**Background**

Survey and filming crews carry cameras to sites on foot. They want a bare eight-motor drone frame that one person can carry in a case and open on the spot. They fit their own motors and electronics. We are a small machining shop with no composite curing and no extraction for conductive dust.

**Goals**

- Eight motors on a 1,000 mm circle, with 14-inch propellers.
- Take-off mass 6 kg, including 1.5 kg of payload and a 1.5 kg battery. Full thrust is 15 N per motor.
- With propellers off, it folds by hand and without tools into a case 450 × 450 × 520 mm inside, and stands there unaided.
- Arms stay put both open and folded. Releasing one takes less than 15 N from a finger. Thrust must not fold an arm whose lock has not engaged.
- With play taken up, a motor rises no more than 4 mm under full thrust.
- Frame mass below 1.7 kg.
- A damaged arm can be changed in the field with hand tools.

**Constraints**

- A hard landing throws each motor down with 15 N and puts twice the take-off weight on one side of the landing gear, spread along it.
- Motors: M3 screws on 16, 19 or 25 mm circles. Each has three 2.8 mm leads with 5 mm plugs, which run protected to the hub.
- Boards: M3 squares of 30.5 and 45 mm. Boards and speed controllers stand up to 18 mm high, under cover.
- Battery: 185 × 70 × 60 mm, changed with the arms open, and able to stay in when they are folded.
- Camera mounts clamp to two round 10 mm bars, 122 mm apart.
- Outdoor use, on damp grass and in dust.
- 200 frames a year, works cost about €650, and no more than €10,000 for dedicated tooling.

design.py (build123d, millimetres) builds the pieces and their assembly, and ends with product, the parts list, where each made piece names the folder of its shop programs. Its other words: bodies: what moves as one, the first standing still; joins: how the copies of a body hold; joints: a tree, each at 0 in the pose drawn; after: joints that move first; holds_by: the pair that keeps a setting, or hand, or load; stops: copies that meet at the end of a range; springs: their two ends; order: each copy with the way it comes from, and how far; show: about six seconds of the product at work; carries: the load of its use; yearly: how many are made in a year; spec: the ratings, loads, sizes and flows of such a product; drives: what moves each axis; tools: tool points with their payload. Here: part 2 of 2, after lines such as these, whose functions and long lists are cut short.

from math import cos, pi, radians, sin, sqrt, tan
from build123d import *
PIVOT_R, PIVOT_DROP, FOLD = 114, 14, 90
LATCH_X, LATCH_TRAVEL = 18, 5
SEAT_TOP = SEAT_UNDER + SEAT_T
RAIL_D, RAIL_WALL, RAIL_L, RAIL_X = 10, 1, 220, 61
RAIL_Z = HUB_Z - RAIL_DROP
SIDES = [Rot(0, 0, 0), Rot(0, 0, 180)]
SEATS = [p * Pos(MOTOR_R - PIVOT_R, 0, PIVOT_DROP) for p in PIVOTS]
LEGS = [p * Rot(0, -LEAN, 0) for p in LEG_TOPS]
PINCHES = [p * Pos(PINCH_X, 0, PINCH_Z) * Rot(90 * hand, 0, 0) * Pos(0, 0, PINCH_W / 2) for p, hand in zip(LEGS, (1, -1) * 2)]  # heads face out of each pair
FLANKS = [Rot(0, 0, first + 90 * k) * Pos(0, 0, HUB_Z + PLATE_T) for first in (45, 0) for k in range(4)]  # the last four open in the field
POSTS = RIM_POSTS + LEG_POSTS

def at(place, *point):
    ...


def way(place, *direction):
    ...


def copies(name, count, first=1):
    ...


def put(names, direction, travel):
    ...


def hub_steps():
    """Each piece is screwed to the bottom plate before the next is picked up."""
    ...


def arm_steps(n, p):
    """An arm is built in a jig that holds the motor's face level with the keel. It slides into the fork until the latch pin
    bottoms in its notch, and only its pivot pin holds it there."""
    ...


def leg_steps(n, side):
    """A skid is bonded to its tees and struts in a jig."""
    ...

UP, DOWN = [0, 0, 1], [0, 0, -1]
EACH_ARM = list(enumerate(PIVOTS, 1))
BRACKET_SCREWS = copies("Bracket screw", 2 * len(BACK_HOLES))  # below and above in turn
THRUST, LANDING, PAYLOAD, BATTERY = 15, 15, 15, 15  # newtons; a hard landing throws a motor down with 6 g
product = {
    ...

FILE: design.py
    "order": [
        {"put": ["Bottom plate-1"]},
        *hub_steps(),
        *[put([pad], UP, 25) for pad in copies("Skirt pad", 4)],
        put(["Top plate-1"], UP, 10),
        put(BRACKET_SCREWS[1::2] + copies("Top screw", len(POSTS)), UP, 10),
        *[step for n, side in enumerate(SIDES, 1) for step in (
            {"group": f"leg {n}", "steps": leg_steps(n, side)}, put([f"@leg {n}"], way(LEGS[2 * n - 1], 0, 0, -1), 25),
            *[put([f"Pinch screw-{k}"], way(PINCHES[k - 1], 0, 0, 1), 12) for k in (2 * n - 1, 2 * n)])],
        *[step for n in (1, 2) for step in (put([f"Payload rail-{n}"], [0, 1, 0], 170), put(copies("Rail screw", 2, 2 * n - 1), DOWN, 18))],
        put(["Battery tray-1"], DOWN, 12),
        put(copies("Tray screw", 4), DOWN, 10),
        *[step for n, p in EACH_ARM for step in arm_steps(n, p)],
        *[step for n, p in enumerate(FLANKS[4:], 5) for step in (
            {"group": f"skirt {n}", "steps": [{"put": [f"Hub post-{n + 4}"]}, put([f"Skirt pad-{n}"], UP, 25)]},
            put([f"@skirt {n}"], way(p, 1, 0, 0), 35), put([f"Top screw-{n + 4}"], UP, 10))],
    ],
    "show": [{"move": {f"{joint} {n}": value for n, _ in EACH_ARM}, "seconds": seconds} for joint, value, seconds in (
        ("latch", LATCH_TRAVEL, 0.4), ("fold", FOLD, 2), ("latch", 0, 0.5), ("latch", LATCH_TRAVEL, 0.5), ("fold", 0, 2), ("latch", 0, 0.6))],
    "drives": [],  # sold bare: the arms are folded by hand, and the buyer fits motors and electronics
    "tools": [{"on": "Payload rail-1", "at": [RAIL_X, 0, RAIL_Z], "payload_kg": 1.5}],  # the payload hangs between both rails
    "carries": [{"on": copies("Payload rail", 2), "newtons": PAYLOAD}, {"on": ["Battery tray-1"], "newtons": BATTERY}],
    "spec": {
        "grams": 1550,
        "loads": [{"on": "Motor seat-2", "newtons": THRUST, "way": UP, "at": at(SEATS[1], 0, 0, SEAT_TOP)},
                  {"on": "Motor seat-4", "newtons": LANDING, "way": DOWN, "at": at(SEATS[3], 0, 0, SEAT_TOP)}],
    },
}
